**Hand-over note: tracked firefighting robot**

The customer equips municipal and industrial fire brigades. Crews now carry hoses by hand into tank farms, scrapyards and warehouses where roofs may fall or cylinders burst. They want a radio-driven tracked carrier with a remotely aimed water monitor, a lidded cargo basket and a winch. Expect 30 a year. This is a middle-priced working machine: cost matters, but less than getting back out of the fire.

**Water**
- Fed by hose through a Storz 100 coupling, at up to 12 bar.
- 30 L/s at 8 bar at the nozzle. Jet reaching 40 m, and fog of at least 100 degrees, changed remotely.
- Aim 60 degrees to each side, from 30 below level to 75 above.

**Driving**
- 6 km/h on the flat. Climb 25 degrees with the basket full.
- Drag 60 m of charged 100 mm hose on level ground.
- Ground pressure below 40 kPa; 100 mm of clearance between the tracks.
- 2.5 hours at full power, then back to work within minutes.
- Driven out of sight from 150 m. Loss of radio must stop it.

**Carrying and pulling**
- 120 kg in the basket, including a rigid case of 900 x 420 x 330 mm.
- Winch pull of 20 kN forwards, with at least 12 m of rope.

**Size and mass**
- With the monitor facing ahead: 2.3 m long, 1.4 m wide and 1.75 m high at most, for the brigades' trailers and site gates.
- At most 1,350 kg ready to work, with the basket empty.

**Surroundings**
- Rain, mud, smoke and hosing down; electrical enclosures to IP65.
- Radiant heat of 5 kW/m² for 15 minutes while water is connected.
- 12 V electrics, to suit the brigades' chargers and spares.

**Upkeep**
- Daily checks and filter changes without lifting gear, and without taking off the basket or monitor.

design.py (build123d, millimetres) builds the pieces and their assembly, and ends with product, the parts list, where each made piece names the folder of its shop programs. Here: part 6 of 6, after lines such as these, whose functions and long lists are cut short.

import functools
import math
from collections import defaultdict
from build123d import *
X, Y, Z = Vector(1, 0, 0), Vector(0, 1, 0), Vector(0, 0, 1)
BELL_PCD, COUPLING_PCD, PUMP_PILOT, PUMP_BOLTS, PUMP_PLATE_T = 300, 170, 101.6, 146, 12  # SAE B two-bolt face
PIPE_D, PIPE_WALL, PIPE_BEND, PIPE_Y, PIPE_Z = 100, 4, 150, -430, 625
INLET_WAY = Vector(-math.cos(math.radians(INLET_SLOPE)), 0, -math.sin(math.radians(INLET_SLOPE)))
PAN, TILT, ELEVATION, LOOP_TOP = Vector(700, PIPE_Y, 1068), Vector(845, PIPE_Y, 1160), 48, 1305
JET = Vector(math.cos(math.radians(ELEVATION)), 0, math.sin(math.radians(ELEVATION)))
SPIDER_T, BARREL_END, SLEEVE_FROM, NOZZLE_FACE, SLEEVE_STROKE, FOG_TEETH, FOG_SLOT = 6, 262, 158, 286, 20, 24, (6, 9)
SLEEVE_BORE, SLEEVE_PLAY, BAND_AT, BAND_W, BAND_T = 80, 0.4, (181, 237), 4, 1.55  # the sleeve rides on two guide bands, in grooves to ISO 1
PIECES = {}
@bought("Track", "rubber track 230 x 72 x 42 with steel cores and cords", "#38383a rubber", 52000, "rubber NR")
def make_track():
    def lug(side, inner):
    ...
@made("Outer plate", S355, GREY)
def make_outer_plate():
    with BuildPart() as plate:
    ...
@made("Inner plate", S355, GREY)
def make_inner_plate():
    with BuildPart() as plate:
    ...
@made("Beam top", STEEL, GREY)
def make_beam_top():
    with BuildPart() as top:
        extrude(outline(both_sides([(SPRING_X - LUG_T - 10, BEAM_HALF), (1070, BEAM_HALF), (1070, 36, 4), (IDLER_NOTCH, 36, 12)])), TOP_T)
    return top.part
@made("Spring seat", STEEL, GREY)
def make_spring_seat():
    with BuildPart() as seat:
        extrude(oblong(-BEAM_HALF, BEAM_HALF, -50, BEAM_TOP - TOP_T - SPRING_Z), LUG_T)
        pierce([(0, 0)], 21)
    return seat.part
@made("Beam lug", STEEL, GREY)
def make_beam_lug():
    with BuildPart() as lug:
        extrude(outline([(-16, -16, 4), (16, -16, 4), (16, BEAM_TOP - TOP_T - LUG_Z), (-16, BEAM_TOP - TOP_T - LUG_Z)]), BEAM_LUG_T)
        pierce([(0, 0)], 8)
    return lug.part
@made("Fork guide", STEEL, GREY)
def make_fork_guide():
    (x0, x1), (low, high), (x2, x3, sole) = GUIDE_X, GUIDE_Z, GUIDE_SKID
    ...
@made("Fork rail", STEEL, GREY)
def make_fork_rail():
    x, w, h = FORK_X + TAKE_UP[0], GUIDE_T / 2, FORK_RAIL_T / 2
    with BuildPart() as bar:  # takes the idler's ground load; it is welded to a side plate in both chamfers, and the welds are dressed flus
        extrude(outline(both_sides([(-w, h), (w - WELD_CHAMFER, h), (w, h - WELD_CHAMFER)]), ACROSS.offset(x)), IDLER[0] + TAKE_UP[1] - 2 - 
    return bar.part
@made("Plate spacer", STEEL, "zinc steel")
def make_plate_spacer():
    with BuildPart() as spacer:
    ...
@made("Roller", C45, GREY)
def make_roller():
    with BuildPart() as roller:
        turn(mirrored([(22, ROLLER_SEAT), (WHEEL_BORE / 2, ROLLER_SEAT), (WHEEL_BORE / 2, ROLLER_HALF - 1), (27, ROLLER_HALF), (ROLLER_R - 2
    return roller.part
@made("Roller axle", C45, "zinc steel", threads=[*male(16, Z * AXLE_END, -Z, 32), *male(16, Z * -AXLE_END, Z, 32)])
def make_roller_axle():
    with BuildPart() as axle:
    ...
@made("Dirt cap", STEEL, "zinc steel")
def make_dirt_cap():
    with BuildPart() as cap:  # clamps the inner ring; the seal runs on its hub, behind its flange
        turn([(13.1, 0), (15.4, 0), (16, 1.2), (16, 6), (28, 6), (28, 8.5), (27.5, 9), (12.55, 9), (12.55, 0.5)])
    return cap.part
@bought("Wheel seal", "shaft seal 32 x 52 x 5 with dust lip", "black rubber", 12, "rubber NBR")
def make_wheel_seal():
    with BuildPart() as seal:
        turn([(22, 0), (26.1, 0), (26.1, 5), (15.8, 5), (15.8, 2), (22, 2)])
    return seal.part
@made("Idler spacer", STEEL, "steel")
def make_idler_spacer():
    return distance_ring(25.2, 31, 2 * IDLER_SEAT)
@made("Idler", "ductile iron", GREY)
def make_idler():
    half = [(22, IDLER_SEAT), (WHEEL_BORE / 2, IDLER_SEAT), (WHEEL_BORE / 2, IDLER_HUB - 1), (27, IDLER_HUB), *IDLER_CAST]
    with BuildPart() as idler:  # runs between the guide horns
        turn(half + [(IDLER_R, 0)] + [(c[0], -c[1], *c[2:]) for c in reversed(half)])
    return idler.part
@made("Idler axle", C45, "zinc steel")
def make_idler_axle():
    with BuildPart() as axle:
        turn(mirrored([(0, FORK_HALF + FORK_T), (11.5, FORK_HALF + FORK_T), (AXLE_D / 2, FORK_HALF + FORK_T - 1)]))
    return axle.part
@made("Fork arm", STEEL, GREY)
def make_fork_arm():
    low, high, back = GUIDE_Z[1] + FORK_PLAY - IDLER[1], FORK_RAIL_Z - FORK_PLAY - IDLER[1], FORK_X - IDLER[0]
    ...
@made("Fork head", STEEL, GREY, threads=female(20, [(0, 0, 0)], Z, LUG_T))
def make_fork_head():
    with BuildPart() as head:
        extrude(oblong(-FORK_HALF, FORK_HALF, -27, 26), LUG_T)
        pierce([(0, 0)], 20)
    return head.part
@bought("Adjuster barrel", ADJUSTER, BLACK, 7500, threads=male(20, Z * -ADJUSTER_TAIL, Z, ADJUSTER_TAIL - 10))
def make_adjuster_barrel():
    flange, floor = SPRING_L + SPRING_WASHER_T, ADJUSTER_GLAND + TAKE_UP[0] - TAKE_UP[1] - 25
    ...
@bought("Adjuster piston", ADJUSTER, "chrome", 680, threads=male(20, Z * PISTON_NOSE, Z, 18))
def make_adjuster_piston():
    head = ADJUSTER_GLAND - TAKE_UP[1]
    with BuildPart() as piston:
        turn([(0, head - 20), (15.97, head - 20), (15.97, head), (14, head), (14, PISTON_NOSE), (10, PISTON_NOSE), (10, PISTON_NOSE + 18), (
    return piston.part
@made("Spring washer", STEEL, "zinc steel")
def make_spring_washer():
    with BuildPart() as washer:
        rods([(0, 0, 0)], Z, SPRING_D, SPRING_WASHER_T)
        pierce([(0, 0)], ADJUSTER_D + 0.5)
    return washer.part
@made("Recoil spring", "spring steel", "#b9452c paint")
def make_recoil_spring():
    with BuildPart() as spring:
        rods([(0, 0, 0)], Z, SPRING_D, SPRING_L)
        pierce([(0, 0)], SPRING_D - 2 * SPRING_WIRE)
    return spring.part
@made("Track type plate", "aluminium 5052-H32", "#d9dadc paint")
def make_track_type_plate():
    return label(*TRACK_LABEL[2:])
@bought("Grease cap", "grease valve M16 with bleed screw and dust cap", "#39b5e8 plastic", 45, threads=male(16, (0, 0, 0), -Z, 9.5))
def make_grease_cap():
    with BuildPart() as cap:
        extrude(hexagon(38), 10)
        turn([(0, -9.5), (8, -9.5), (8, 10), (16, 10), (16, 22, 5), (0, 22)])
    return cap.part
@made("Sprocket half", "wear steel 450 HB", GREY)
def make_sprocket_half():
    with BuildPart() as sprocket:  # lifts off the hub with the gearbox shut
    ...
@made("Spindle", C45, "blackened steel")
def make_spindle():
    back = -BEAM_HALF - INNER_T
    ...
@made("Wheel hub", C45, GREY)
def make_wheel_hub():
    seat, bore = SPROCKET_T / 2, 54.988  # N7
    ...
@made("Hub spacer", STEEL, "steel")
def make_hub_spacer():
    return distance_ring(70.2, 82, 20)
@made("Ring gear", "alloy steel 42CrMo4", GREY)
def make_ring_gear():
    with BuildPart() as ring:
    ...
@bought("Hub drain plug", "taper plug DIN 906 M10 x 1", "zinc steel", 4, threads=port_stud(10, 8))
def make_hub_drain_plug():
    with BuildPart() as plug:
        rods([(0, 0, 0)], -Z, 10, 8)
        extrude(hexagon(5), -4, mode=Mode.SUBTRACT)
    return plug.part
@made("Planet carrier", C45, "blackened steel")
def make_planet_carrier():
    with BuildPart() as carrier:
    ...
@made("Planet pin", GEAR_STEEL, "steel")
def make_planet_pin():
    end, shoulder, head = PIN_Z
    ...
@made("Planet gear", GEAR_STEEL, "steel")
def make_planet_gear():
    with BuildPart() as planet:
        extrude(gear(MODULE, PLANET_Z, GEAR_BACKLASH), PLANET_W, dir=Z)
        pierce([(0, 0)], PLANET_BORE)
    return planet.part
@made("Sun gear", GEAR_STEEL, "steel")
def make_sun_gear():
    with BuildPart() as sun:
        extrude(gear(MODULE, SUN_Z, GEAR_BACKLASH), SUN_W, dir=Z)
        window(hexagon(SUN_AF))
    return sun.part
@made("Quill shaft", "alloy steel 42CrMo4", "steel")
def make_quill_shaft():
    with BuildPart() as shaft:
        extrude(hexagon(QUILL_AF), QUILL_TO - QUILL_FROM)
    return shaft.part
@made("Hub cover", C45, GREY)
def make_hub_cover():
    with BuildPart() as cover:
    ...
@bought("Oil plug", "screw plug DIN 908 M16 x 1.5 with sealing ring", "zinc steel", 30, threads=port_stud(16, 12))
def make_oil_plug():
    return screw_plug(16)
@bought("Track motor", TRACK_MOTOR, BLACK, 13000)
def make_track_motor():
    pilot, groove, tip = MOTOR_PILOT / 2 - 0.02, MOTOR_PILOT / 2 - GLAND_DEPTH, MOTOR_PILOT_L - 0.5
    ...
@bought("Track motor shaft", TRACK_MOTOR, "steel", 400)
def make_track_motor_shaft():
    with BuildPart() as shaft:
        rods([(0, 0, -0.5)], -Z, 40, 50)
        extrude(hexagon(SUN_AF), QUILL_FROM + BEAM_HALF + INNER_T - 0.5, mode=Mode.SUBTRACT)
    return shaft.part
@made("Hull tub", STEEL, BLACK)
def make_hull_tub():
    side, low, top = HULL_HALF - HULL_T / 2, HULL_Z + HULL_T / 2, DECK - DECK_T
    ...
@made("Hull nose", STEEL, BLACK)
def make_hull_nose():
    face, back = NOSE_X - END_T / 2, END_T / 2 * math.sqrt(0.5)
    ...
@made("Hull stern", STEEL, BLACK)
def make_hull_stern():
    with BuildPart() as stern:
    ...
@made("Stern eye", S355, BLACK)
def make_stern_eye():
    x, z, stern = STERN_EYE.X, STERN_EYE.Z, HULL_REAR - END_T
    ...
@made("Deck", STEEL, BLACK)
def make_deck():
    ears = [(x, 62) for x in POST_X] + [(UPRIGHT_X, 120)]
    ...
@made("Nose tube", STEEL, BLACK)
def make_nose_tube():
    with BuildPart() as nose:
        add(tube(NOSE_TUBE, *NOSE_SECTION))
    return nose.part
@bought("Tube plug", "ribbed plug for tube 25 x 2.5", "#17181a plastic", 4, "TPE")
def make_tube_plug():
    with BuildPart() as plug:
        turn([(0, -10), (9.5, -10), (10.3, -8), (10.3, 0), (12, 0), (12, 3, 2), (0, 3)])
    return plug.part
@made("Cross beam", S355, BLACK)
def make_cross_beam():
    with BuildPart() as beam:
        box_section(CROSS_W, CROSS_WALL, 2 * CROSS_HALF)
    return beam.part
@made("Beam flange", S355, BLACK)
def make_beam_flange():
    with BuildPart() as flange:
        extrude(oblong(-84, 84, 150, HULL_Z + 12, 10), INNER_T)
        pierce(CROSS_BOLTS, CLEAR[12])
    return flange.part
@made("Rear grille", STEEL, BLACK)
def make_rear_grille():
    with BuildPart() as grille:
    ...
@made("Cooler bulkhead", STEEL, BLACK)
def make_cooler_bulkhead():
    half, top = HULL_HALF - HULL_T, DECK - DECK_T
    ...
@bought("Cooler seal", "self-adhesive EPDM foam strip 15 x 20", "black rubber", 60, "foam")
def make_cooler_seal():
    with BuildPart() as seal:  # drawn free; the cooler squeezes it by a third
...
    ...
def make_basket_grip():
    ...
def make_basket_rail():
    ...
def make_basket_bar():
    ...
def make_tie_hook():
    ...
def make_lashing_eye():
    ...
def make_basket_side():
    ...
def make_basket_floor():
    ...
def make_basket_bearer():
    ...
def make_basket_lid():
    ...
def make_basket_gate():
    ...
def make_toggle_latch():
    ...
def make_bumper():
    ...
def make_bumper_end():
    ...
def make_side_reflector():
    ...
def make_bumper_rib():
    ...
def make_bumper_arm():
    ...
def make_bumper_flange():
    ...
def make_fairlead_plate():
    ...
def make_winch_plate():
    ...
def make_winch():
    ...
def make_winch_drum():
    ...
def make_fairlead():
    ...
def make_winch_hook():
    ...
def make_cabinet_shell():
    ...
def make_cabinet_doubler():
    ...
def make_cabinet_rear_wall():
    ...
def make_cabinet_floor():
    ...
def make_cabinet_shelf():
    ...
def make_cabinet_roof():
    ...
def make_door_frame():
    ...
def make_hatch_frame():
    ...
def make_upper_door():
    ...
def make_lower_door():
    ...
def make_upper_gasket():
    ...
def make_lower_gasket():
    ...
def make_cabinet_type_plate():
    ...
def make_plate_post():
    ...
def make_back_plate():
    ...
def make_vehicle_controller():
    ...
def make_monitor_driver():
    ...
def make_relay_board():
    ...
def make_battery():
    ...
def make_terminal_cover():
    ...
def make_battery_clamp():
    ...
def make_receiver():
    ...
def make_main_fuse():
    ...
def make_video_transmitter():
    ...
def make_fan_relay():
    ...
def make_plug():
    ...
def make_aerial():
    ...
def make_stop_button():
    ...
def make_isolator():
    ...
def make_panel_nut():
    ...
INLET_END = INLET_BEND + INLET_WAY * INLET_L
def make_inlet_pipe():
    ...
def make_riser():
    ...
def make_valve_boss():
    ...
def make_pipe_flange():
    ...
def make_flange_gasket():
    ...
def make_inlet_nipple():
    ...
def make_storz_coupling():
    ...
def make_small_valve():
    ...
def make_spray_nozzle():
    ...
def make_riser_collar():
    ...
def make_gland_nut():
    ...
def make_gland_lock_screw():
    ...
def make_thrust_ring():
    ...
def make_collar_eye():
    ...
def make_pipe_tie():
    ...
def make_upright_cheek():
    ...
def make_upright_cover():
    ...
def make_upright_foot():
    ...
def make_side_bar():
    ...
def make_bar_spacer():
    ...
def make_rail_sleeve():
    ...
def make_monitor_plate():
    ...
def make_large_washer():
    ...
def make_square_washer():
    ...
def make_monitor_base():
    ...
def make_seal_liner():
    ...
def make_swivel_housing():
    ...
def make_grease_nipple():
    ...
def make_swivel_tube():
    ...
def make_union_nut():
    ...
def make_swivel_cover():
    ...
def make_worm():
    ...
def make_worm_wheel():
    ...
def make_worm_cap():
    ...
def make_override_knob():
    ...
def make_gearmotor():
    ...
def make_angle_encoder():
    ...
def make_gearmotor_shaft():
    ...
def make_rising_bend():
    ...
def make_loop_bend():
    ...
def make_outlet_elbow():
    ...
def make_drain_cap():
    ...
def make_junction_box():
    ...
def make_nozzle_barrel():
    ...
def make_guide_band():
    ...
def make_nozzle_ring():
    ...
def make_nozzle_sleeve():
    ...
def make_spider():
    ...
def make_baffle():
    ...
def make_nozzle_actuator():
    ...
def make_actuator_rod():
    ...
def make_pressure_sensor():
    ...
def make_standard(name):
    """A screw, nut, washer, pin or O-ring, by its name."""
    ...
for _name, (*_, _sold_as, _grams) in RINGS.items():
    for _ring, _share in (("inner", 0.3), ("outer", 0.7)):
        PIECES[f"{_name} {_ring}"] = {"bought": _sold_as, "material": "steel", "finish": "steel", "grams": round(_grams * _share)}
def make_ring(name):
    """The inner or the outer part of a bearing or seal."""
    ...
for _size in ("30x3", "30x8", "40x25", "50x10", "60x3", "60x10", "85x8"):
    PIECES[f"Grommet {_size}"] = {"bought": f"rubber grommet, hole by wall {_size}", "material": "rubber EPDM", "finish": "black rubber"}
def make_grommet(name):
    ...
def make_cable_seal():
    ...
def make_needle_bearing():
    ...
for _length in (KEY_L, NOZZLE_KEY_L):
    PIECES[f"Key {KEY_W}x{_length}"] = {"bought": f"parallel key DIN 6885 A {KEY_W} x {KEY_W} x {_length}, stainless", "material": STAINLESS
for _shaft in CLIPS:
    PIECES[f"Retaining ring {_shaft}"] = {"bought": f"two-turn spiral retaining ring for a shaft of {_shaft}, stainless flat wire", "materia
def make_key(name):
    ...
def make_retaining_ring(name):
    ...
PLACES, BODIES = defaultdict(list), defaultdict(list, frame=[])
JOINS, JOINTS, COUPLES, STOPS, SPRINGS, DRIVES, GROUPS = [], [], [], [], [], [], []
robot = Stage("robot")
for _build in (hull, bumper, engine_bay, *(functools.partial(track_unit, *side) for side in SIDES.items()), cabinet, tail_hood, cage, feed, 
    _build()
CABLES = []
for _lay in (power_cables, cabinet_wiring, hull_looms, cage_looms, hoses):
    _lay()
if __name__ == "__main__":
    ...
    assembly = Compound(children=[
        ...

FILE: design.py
        *[at * make_pump_shaft() for at in PLACES["Pump shaft"]],  # Pump shaft
        *[at * make_cooler() for at in PLACES["Cooler"]],  # Cooler
        *[at * make_fan() for at in PLACES["Fan"]],  # Fan
        *[at * make_valve_manifold() for at in PLACES["Valve manifold"]],  # Valve manifold
        *[at * make_oil_tank_trough() for at in PLACES["Oil tank trough"]],  # Oil tank trough
        *[at * make_oil_tank_end() for at in PLACES["Oil tank end"]],  # Oil tank end
        *[at * make_oil_tank_saddle() for at in PLACES["Oil tank saddle"]],  # Oil tank saddle
        *[at * make_tank_boss() for at in PLACES["Tank boss"]],  # Tank boss
        *[at * make_suction_boss() for at in PLACES["Suction boss"]],  # Suction boss
        *[at * make_return_filter() for at in PLACES["Return filter"]],  # Return filter
        *[at * make_filter_head() for at in PLACES["Filter head"]],  # Filter head
        *[at * make_tank_drain_plug() for at in PLACES["Tank drain plug"]],  # Tank drain plug
        *[at * make_breather() for at in PLACES["Breather"]],  # Breather
        *[at * make_suction_valve() for at in PLACES["Suction valve"]],  # Suction valve
        *[at * make_drain_union() for at in PLACES["Drain union"]],  # Drain union
        *[at * make_return_union() for at in PLACES["Return union"]],  # Return union
        *[at * make_fuel_shelf() for at in PLACES["Fuel shelf"]],  # Fuel shelf
        *[at * make_fuel_tank() for at in PLACES["Fuel tank"]],  # Fuel tank
        *[at * make_tank_elbow() for at in PLACES["Tank elbow"]],  # Tank elbow
        *[at * make_hose_clamp() for at in PLACES["Hose clamp"]],  # Hose clamp
        *[at * make_fuel_cap() for at in PLACES["Fuel cap"]],  # Fuel cap
        *[at * make_tank_strap() for at in PLACES["Tank strap"]],  # Tank strap
        *[at * make_multi_coupler() for at in PLACES["Multi-coupler"]],  # Multi-coupler
        *[at * make_valve_bracket() for at in PLACES["Valve bracket"]],  # Valve bracket
        *[at * make_diverter_valve() for at in PLACES["Diverter valve"]],  # Diverter valve
        *[at * make_coupler_block() for at in PLACES["Coupler block"]],  # Coupler block
        *[at * make_rail_plug() for at in PLACES["Rail plug"]],  # Rail plug
        *[at * make_cage_post() for at in PLACES["Cage post"]],  # Cage post
        *[at * make_post_foot() for at in PLACES["Post foot"]],  # Post foot
        *[at * make_left_rail() for at in PLACES["Left rail"]],  # Left rail
        *[at * make_right_rail() for at in PLACES["Right rail"]],  # Right rail
        *[at * make_cross_rail() for at in PLACES["Cross rail"]],  # Cross rail
        *[at * make_front_rail() for at in PLACES["Front rail"]],  # Front rail
        *[at * make_right_nose_guard() for at in PLACES["Right nose guard"]],  # Right nose guard
        *[at * make_left_nose_guard() for at in PLACES["Left nose guard"]],  # Left nose guard
        *[at * make_right_side_guard() for at in PLACES["Right side guard"]],  # Right side guard
        *[at * make_left_side_guard() for at in PLACES["Left side guard"]],  # Left side guard
        *[at * make_guard_bar() for at in PLACES["Guard bar"]],  # Guard bar
        *[at * make_cable_tie() for at in PLACES["Cable tie"]],  # Cable tie
        *[at * make_guard_foot() for at in PLACES["Guard foot"]],  # Guard foot
        *[at * make_guard_pad() for at in PLACES["Guard pad"]],  # Guard pad
        *[at * make_side_guard_head() for at in PLACES["Side guard head"]],  # Side guard head
        *[at * make_nose_guard_head() for at in PLACES["Nose guard head"]],  # Nose guard head
        *[at * make_lamp_shelf() for at in PLACES["Lamp shelf"]],  # Lamp shelf
        *[at * make_lamp_bar() for at in PLACES["Lamp bar"]],  # Lamp bar
        *[at * make_work_lamp() for at in PLACES["Work lamp"]],  # Work lamp
        *[at * make_lamp_lens() for at in PLACES["Lamp lens"]],  # Lamp lens
        *[at * make_amber_marker() for at in PLACES["Amber marker"]],  # Amber marker
        *[at * make_camera() for at in PLACES["Camera"]],  # Camera
        *[at * make_warning_lamp() for at in PLACES["Warning lamp"]],  # Warning lamp
        *[at * make_warning_lens() for at in PLACES["Warning lens"]],  # Warning lens
        *[at * make_basket_rim() for at in PLACES["Basket rim"]],  # Basket rim
        *[at * make_basket_grip() for at in PLACES["Basket grip"]],  # Basket grip
        *[at * make_basket_rail() for at in PLACES["Basket rail"]],  # Basket rail
        *[at * make_basket_bar() for at in PLACES["Basket bar"]],  # Basket bar
        *[at * make_tie_hook() for at in PLACES["Tie hook"]],  # Tie hook
        *[at * make_lashing_eye() for at in PLACES["Lashing eye"]],  # Lashing eye
        *[at * make_basket_side() for at in PLACES["Basket side"]],  # Basket side
        *[at * make_basket_floor() for at in PLACES["Basket floor"]],  # Basket floor
        *[at * make_basket_bearer() for at in PLACES["Basket bearer"]],  # Basket bearer
        *[at * make_basket_lid() for at in PLACES["Basket lid"]],  # Basket lid

        *[at * make_basket_gate() for at in PLACES["Basket gate"]],  # Basket gate
        *[at * make_toggle_latch() for at in PLACES["Toggle latch"]],  # Toggle latch
        *[at * make_bumper() for at in PLACES["Bumper"]],  # Bumper
        *[at * make_bumper_end() for at in PLACES["Bumper end"]],  # Bumper end
        *[at * make_side_reflector() for at in PLACES["Side reflector"]],  # Side reflector
        *[at * make_bumper_rib() for at in PLACES["Bumper rib"]],  # Bumper rib
        *[at * make_bumper_arm() for at in PLACES["Bumper arm"]],  # Bumper arm
        *[at * make_bumper_flange() for at in PLACES["Bumper flange"]],  # Bumper flange
        *[at * make_fairlead_plate() for at in PLACES["Fairlead plate"]],  # Fairlead plate
        *[at * make_winch_plate() for at in PLACES["Winch plate"]],  # Winch plate
        *[at * make_winch() for at in PLACES["Winch"]],  # Winch
        *[at * make_winch_drum() for at in PLACES["Winch drum"]],  # Winch drum
        *[at * make_fairlead() for at in PLACES["Fairlead"]],  # Fairlead
        *[at * make_winch_hook() for at in PLACES["Winch hook"]],  # Winch hook
        *[at * make_cabinet_shell() for at in PLACES["Cabinet shell"]],  # Cabinet shell
        *[at * make_cabinet_doubler() for at in PLACES["Cabinet doubler"]],  # Cabinet doubler
        *[at * make_cabinet_rear_wall() for at in PLACES["Cabinet rear wall"]],  # Cabinet rear wall
        *[at * make_cabinet_floor() for at in PLACES["Cabinet floor"]],  # Cabinet floor
        *[at * make_cabinet_shelf() for at in PLACES["Cabinet shelf"]],  # Cabinet shelf
        *[at * make_cabinet_roof() for at in PLACES["Cabinet roof"]],  # Cabinet roof
        *[at * make_door_frame() for at in PLACES["Door frame"]],  # Door frame
        *[at * make_hatch_frame() for at in PLACES["Hatch frame"]],  # Hatch frame
        *[at * make_upper_door() for at in PLACES["Upper door"]],  # Upper door
        *[at * make_lower_door() for at in PLACES["Lower door"]],  # Lower door
        *[at * make_upper_gasket() for at in PLACES["Upper gasket"]],  # Upper gasket
        *[at * make_lower_gasket() for at in PLACES["Lower gasket"]],  # Lower gasket
        *[at * make_cabinet_type_plate() for at in PLACES["Cabinet type plate"]],  # Cabinet type plate
        *[at * make_plate_post() for at in PLACES["Plate post"]],  # Plate post
        *[at * make_back_plate() for at in PLACES["Back plate"]],  # Back plate
        *[at * make_vehicle_controller() for at in PLACES["Vehicle controller"]],  # Vehicle controller
        *[at * make_monitor_driver() for at in PLACES["Monitor driver"]],  # Monitor driver
        *[at * make_relay_board() for at in PLACES["Relay board"]],  # Relay board
        *[at * make_battery() for at in PLACES["Battery"]],  # Battery
        *[at * make_terminal_cover() for at in PLACES["Terminal cover"]],  # Terminal cover
        *[at * make_battery_clamp() for at in PLACES["Battery clamp"]],  # Battery clamp
        *[at * make_receiver() for at in PLACES["Receiver"]],  # Receiver
        *[at * make_main_fuse() for at in PLACES["Main fuse"]],  # Main fuse
        *[at * make_video_transmitter() for at in PLACES["Video transmitter"]],  # Video transmitter
        *[at * make_fan_relay() for at in PLACES["Fan relay"]],  # Fan relay
        *[at * make_plug() for at in PLACES["Steel plug"]],  # Steel plug
        *[at * make_plug() for at in PLACES["Green plug"]],  # Green plug
        *[at * make_plug() for at in PLACES["Blue plug"]],  # Blue plug
        *[at * make_plug() for at in PLACES["Black plug"]],  # Black plug
        *[at * make_aerial() for at in PLACES["Aerial"]],  # Aerial
        *[at * make_stop_button() for at in PLACES["Stop button"]],  # Stop button
        *[at * make_isolator() for at in PLACES["Isolator"]],  # Isolator
        *[at * make_panel_nut() for at in PLACES["Panel nut"]],  # Panel nut
        *[at * make_inlet_pipe() for at in PLACES["Inlet pipe"]],  # Inlet pipe
        *[at * make_riser() for at in PLACES["Riser"]],  # Riser
        *[at * make_valve_boss() for at in PLACES["Valve boss"]],  # Valve boss
        *[at * make_pipe_flange() for at in PLACES["Pipe flange"]],  # Pipe flange
        *[at * make_flange_gasket() for at in PLACES["Flange gasket"]],  # Flange gasket
        *[at * make_inlet_nipple() for at in PLACES["Inlet nipple"]],  # Inlet nipple
        *[at * make_storz_coupling() for at in PLACES["Storz coupling"]],  # Storz coupling
        *[at * make_small_valve() for at in PLACES["Small valve"]],  # Small valve
        *[at * make_spray_nozzle() for at in PLACES["Spray nozzle"]],  # Spray nozzle
        *[at * make_riser_collar() for at in PLACES["Riser collar"]],  # Riser collar
        *[at * make_gland_nut() for at in PLACES["Gland nut"]],  # Gland nut
        *[at * make_gland_lock_screw() for at in PLACES["Gland lock screw"]],  # Gland lock screw
        *[at * make_thrust_ring() for at in PLACES["Thrust ring"]],  # Thrust ring
        *[at * make_collar_eye() for at in PLACES["Collar eye"]],  # Collar eye
        *[at * make_pipe_tie() for at in PLACES["Pipe tie"]],  # Pipe tie
        *[at * make_upright_cheek() for at in PLACES["Upright cheek"]],  # Upright cheek
        *[at * make_upright_cover() for at in PLACES["Upright cover"]],  # Upright cover
        *[at * make_upright_foot() for at in PLACES["Upright foot"]],  # Upright foot
        *[at * make_side_bar() for at in PLACES["Side bar"]],  # Side bar
        *[at * make_bar_spacer() for at in PLACES["Bar spacer"]],  # Bar spacer
        *[at * make_rail_sleeve() for at in PLACES["Rail sleeve"]],  # Rail sleeve
        *[at * make_monitor_plate() for at in PLACES["Monitor plate"]],  # Monitor plate
        *[at * make_large_washer() for at in PLACES["Large washer"]],  # Large washer
        *[at * make_square_washer() for at in PLACES["Square washer"]],  # Square washer
        *[at * make_monitor_base() for at in PLACES["Monitor base"]],  # Monitor base
        *[at * make_seal_liner() for at in PLACES["Seal liner"]],  # Seal liner
        *[at * make_swivel_housing() for at in PLACES["Tilt housing"]],  # Tilt housing
        *[at * make_swivel_housing() for at in PLACES["Pan housing"]],  # Pan housing
        *[at * make_grease_nipple() for at in PLACES["Grease nipple"]],  # Grease nipple
        *[at * make_swivel_tube() for at in PLACES["Swivel tube"]],  # Swivel tube
        *[at * make_union_nut() for at in PLACES["Union nut"]],  # Union nut
        *[at * make_union_nut() for at in PLACES["Nozzle nut"]],  # Nozzle nut
        *[at * make_swivel_cover() for at in PLACES["Swivel cover"]],  # Swivel cover
        *[at * make_worm() for at in PLACES["Worm"]],  # Worm
        *[at * make_worm_wheel() for at in PLACES["Worm wheel"]],  # Worm wheel
        *[at * make_worm_cap() for at in PLACES["Worm cap"]],  # Worm cap
        *[at * make_override_knob() for at in PLACES["Override knob"]],  # Override knob
        *[at * make_gearmotor() for at in PLACES["Gearmotor"]],  # Gearmotor
        *[at * make_angle_encoder() for at in PLACES["Angle encoder"]],  # Angle encoder
        *[at * make_gearmotor_shaft() for at in PLACES["Gearmotor shaft"]],  # Gearmotor shaft
        *[at * make_rising_bend() for at in PLACES["Rising bend"]],  # Rising bend
        *[at * make_loop_bend() for at in PLACES["Loop bend"]],  # Loop bend
        *[at * make_outlet_elbow() for at in PLACES["Outlet elbow"]],  # Outlet elbow
        *[at * make_drain_cap() for at in PLACES["Drain cap"]],  # Drain cap
        *[at * make_junction_box() for at in PLACES["Junction box"]],  # Junction box
        *[at * make_nozzle_barrel() for at in PLACES["Nozzle barrel"]],  # Nozzle barrel
        *[at * make_guide_band() for at in PLACES["Guide band"]],  # Guide band
        *[at * make_nozzle_ring() for at in PLACES["Nozzle ring"]],  # Nozzle ring
        *[at * make_nozzle_sleeve() for at in PLACES["Nozzle sleeve"]],  # Nozzle sleeve
        *[at * make_spider() for at in PLACES["Spider"]],  # Spider
        *[at * make_baffle() for at in PLACES["Baffle"]],  # Baffle
        *[at * make_nozzle_actuator() for at in PLACES["Nozzle actuator"]],  # Nozzle actuator
        *[at * make_actuator_rod() for at in PLACES["Actuator rod"]],  # Actuator rod
        *[at * make_pressure_sensor() for at in PLACES["Pressure sensor"]],  # Pressure sensor
        *[at * make_ring("Roller bearing inner") for at in PLACES["Roller bearing inner"]],  # Roller bearing inner
        *[at * make_ring("Roller bearing outer") for at in PLACES["Roller bearing outer"]],  # Roller bearing outer
        *[at * make_ring("Hub bearing inner") for at in PLACES["Hub bearing inner"]],  # Hub bearing inner
        *[at * make_ring("Hub bearing outer") for at in PLACES["Hub bearing outer"]],  # Hub bearing outer
        *[at * make_ring("Swivel bearing inner") for at in PLACES["Swivel bearing inner"]],  # Swivel bearing inner
        *[at * make_ring("Swivel bearing outer") for at in PLACES["Swivel bearing outer"]],  # Swivel bearing outer
        *[at * make_ring("Worm bearing inner") for at in PLACES["Worm bearing inner"]],  # Worm bearing inner
        *[at * make_ring("Worm bearing outer") for at in PLACES["Worm bearing outer"]],  # Worm bearing outer
        *[at * make_ring("Hub seal inner") for at in PLACES["Hub seal inner"]],  # Hub seal inner
        *[at * make_ring("Hub seal outer") for at in PLACES["Hub seal outer"]],  # Hub seal outer
        *[at * make_grommet("Grommet 30x3") for at in PLACES["Grommet 30x3"]],  # Grommet 30x3
        *[at * make_grommet("Grommet 30x8") for at in PLACES["Grommet 30x8"]],  # Grommet 30x8
        *[at * make_grommet("Grommet 40x25") for at in PLACES["Grommet 40x25"]],  # Grommet 40x25
        *[at * make_grommet("Grommet 50x10") for at in PLACES["Grommet 50x10"]],  # Grommet 50x10
        *[at * make_grommet("Grommet 60x3") for at in PLACES["Grommet 60x3"]],  # Grommet 60x3
        *[at * make_grommet("Grommet 60x10") for at in PLACES["Grommet 60x10"]],  # Grommet 60x10
        *[at * make_grommet("Grommet 85x8") for at in PLACES["Grommet 85x8"]],  # Grommet 85x8
        *[at * make_cable_seal() for at in PLACES["Cable seal"]],  # Cable seal
        *[at * make_needle_bearing() for at in PLACES["Needle bearing"]],  # Needle bearing
        *[at * make_key("Key 5x16") for at in PLACES["Key 5x16"]],  # Key 5x16
        *[at * make_key("Key 5x12") for at in PLACES["Key 5x12"]],  # Key 5x12
        *[at * make_retaining_ring("Retaining ring 75") for at in PLACES["Retaining ring 75"]],  # Retaining ring 75
        *[at * make_retaining_ring("Retaining ring 95") for at in PLACES["Retaining ring 95"]],  # Retaining ring 95
        *[at * make_standard("Bolt M8x12") for at in PLACES["Bolt M8x12"]],  # Bolt M8x12
        *[at * make_standard("Button screw M5x10") for at in PLACES["Button screw M5x10"]],  # Button screw M5x10
        *[at * make_standard("Bolt M10x16") for at in PLACES["Bolt M10x16"]],  # Bolt M10x16
        *[at * make_standard("Button screw M6x10") for at in PLACES["Button screw M6x10"]],  # Button screw M6x10
        *[at * make_standard("Bolt M10x30") for at in PLACES["Bolt M10x30"]],  # Bolt M10x30
        *[at * make_standard("Bolt M12x25") for at in PLACES["Bolt M12x25"]],  # Bolt M12x25
        *[at * make_standard("Bolt M8x20") for at in PLACES["Bolt M8x20"]],  # Bolt M8x20
        *[at * make_standard("Bolt M10x25") for at in PLACES["Bolt M10x25"]],  # Bolt M10x25
        *[at * make_standard("Cap screw M6x12") for at in PLACES["Cap screw M6x12"]],  # Cap screw M6x12
        *[at * make_standard("Bolt M8x25") for at in PLACES["Bolt M8x25"]],  # Bolt M8x25
        *[at * make_standard("Bolt M12x30") for at in PLACES["Bolt M12x30"]],  # Bolt M12x30
        *[at * make_standard("Bolt M8x16") for at in PLACES["Bolt M8x16"]],  # Bolt M8x16
        *[at * make_standard("Cap screw M8x65") for at in PLACES["Cap screw M8x65"]],  # Cap screw M8x65
        *[at * make_standard("Cap screw M6x35") for at in PLACES["Cap screw M6x35"]],  # Cap screw M6x35
        *[at * make_standard("Lock nut M16") for at in PLACES["Lock nut M16"]],  # Lock nut M16
        *[at * make_standard("Lock nut M20") for at in PLACES["Lock nut M20"]],  # Lock nut M20
        *[at * make_standard("Pin 10x24") for at in PLACES["Pin 10x24"]],  # Pin 10x24
        *[at * make_standard("Pin 8x30") for at in PLACES["Pin 8x30"]],  # Pin 8x30
        *[at * make_standard("Cap screw M12x25") for at in PLACES["Cap screw M12x25"]],  # Cap screw M12x25
        *[at * make_standard("Cap screw M10x70") for at in PLACES["Cap screw M10x70"]],  # Cap screw M10x70
        *[at * make_standard("O-ring 60x3") for at in PLACES["O-ring 60x3"]],  # O-ring 60x3
        *[at * make_standard("Cap screw M10x30") for at in PLACES["Cap screw M10x30"]],  # Cap screw M10x30
        *[at * make_standard("Washer M16") for at in PLACES["Washer M16"]],  # Washer M16
        *[at * make_standard("Bolt M12x35") for at in PLACES["Bolt M12x35"]],  # Bolt M12x35
        *[at * make_standard("Bolt M10x20") for at in PLACES["Bolt M10x20"]],  # Bolt M10x20
        *[at * make_standard("Stand-off M3x12") for at in PLACES["Stand-off M3x12"]],  # Stand-off M3x12
        *[at * make_standard("Cap screw M3x8") for at in PLACES["Cap screw M3x8"]],  # Cap screw M3x8
        *[at * make_standard("Button screw M5x16") for at in PLACES["Button screw M5x16"]],  # Button screw M5x16
        *[at * make_standard("Lock nut M5") for at in PLACES["Lock nut M5"]],  # Lock nut M5
        *[at * make_standard("Cap screw M6x30") for at in PLACES["Cap screw M6x30"]],  # Cap screw M6x30
        *[at * make_standard("Lock nut M6") for at in PLACES["Lock nut M6"]],  # Lock nut M6
        *[at * make_standard("Cap screw M6x50") for at in PLACES["Cap screw M6x50"]],  # Cap screw M6x50
        *[at * make_standard("Bolt M10x160") for at in PLACES["Bolt M10x160"]],  # Bolt M10x160
        *[at * make_standard("Lock nut M10") for at in PLACES["Lock nut M10"]],  # Lock nut M10
        *[at * make_standard("Bolt M8x55") for at in PLACES["Bolt M8x55"]],  # Bolt M8x55
        *[at * make_standard("Lock nut M8") for at in PLACES["Lock nut M8"]],  # Lock nut M8
        *[at * make_standard("Bolt M12x40") for at in PLACES["Bolt M12x40"]],  # Bolt M12x40
        *[at * make_standard("Lock nut M12") for at in PLACES["Lock nut M12"]],  # Lock nut M12
        *[at * make_standard("Bolt M10x60") for at in PLACES["Bolt M10x60"]],  # Bolt M10x60
        *[at * make_standard("Button screw M5x12") for at in PLACES["Button screw M5x12"]],  # Button screw M5x12
        *[at * make_standard("O-ring 90x3") for at in PLACES["O-ring 90x3"]],  # O-ring 90x3
        *[at * make_standard("Bolt M10x70") for at in PLACES["Bolt M10x70"]],  # Bolt M10x70
        *[at * make_standard("Cap screw M4x12") for at in PLACES["Cap screw M4x12"]],  # Cap screw M4x12
        *[at * make_standard("Pin 3x20") for at in PLACES["Pin 3x20"]],  # Pin 3x20
        *[at * make_standard("O-ring 70x3") for at in PLACES["O-ring 70x3"]],  # O-ring 70x3
        *[at * make_standard("Cap screw M6x65") for at in PLACES["Cap screw M6x65"]],  # Cap screw M6x65
        *[at * make_standard("Cap screw M5x30") for at in PLACES["Cap screw M5x30"]],  # Cap screw M5x30
        *[at * make_standard("Threaded rod M10x245") for at in PLACES["Threaded rod M10x245"]],  # Threaded rod M10x245
        *[at * make_standard("Nut M10") for at in PLACES["Nut M10"]],  # Nut M10
        *[at * make_standard("O-ring 75x3") for at in PLACES["O-ring 75x3"]],  # O-ring 75x3
        *[at * make_standard("Cap screw M5x60") for at in PLACES["Cap screw M5x60"]],  # Cap screw M5x60
    ])

    product = {
        "name": "Tracked firefighting robot",
        "yearly": 30,
        "pieces": PIECES,
        "bodies": BODIES,
        "joins": JOINS,
        "joints": JOINTS,
        "couples": COUPLES,
        "stops": STOPS,
        "springs": SPRINGS,
        "drives": DRIVES,
        "tools": [{"on": "Nozzle sleeve-1", "at": list(TILT + JET * NOZZLE_FACE), "payload_kg": 2}],
        "rolls": {"along": list(X), "wheels": []},  # it runs on its two tracks, which its wheels run on
        "cables": CABLES,
        "order": GROUPS + robot.steps,
        "tolerances": {"together": [["Spindle", "Planet carrier"], ["Wheel hub", "Ring gear"]]},
        "carries": [{"on": ["Basket floor-1"], "newtons": 1200}],
        "show": [
            {"move": {"roll": 860, "right sprocket": 360, "left sprocket": 360, "crankshaft": 1440, "fan": 1440}, "seconds": 2},
            {"move": {"pan": -70, "tilt": -35}, "seconds": 1.5},
            {"move": {"sleeve": SLEEVE_STROKE, "pan": 45, "tilt": 10}, "seconds": 2},
            {"move": {"sleeve": 0, "pan": 0, "tilt": 0, "winch drum": 180}, "seconds": 1.5},
        ],
        "spec": {
            "grams": 1140000,
            "volts": 12,
            "ip": 65,
            "hot": {"Silencer-1": 350},
            "mates": [["Inlet nipple-1", "G4"], ["Pump plate-1", f"holes {PUMP_BOLTS}"]],
            "loads": [{"on": "Nozzle barrel-1", "newtons": 1800, "way": list(-JET)}, {"on": "Winch-1", "newtons": 20000, "way": list(X)}, {"on": "Stern eye-1", "newtons": 20000, "way": list(-X)}, {"in": "Riser-1", "bar": 12}],
            "flows": [{"of": "water", "bar": 12, "in": list(INLET_END + Y * PIPE_Y + INLET_WAY * 90), "out": list(TILT + JET * (NOZZLE_FACE - 10) + Y * SLEEVE_BORE / 2)}],
        },
    }
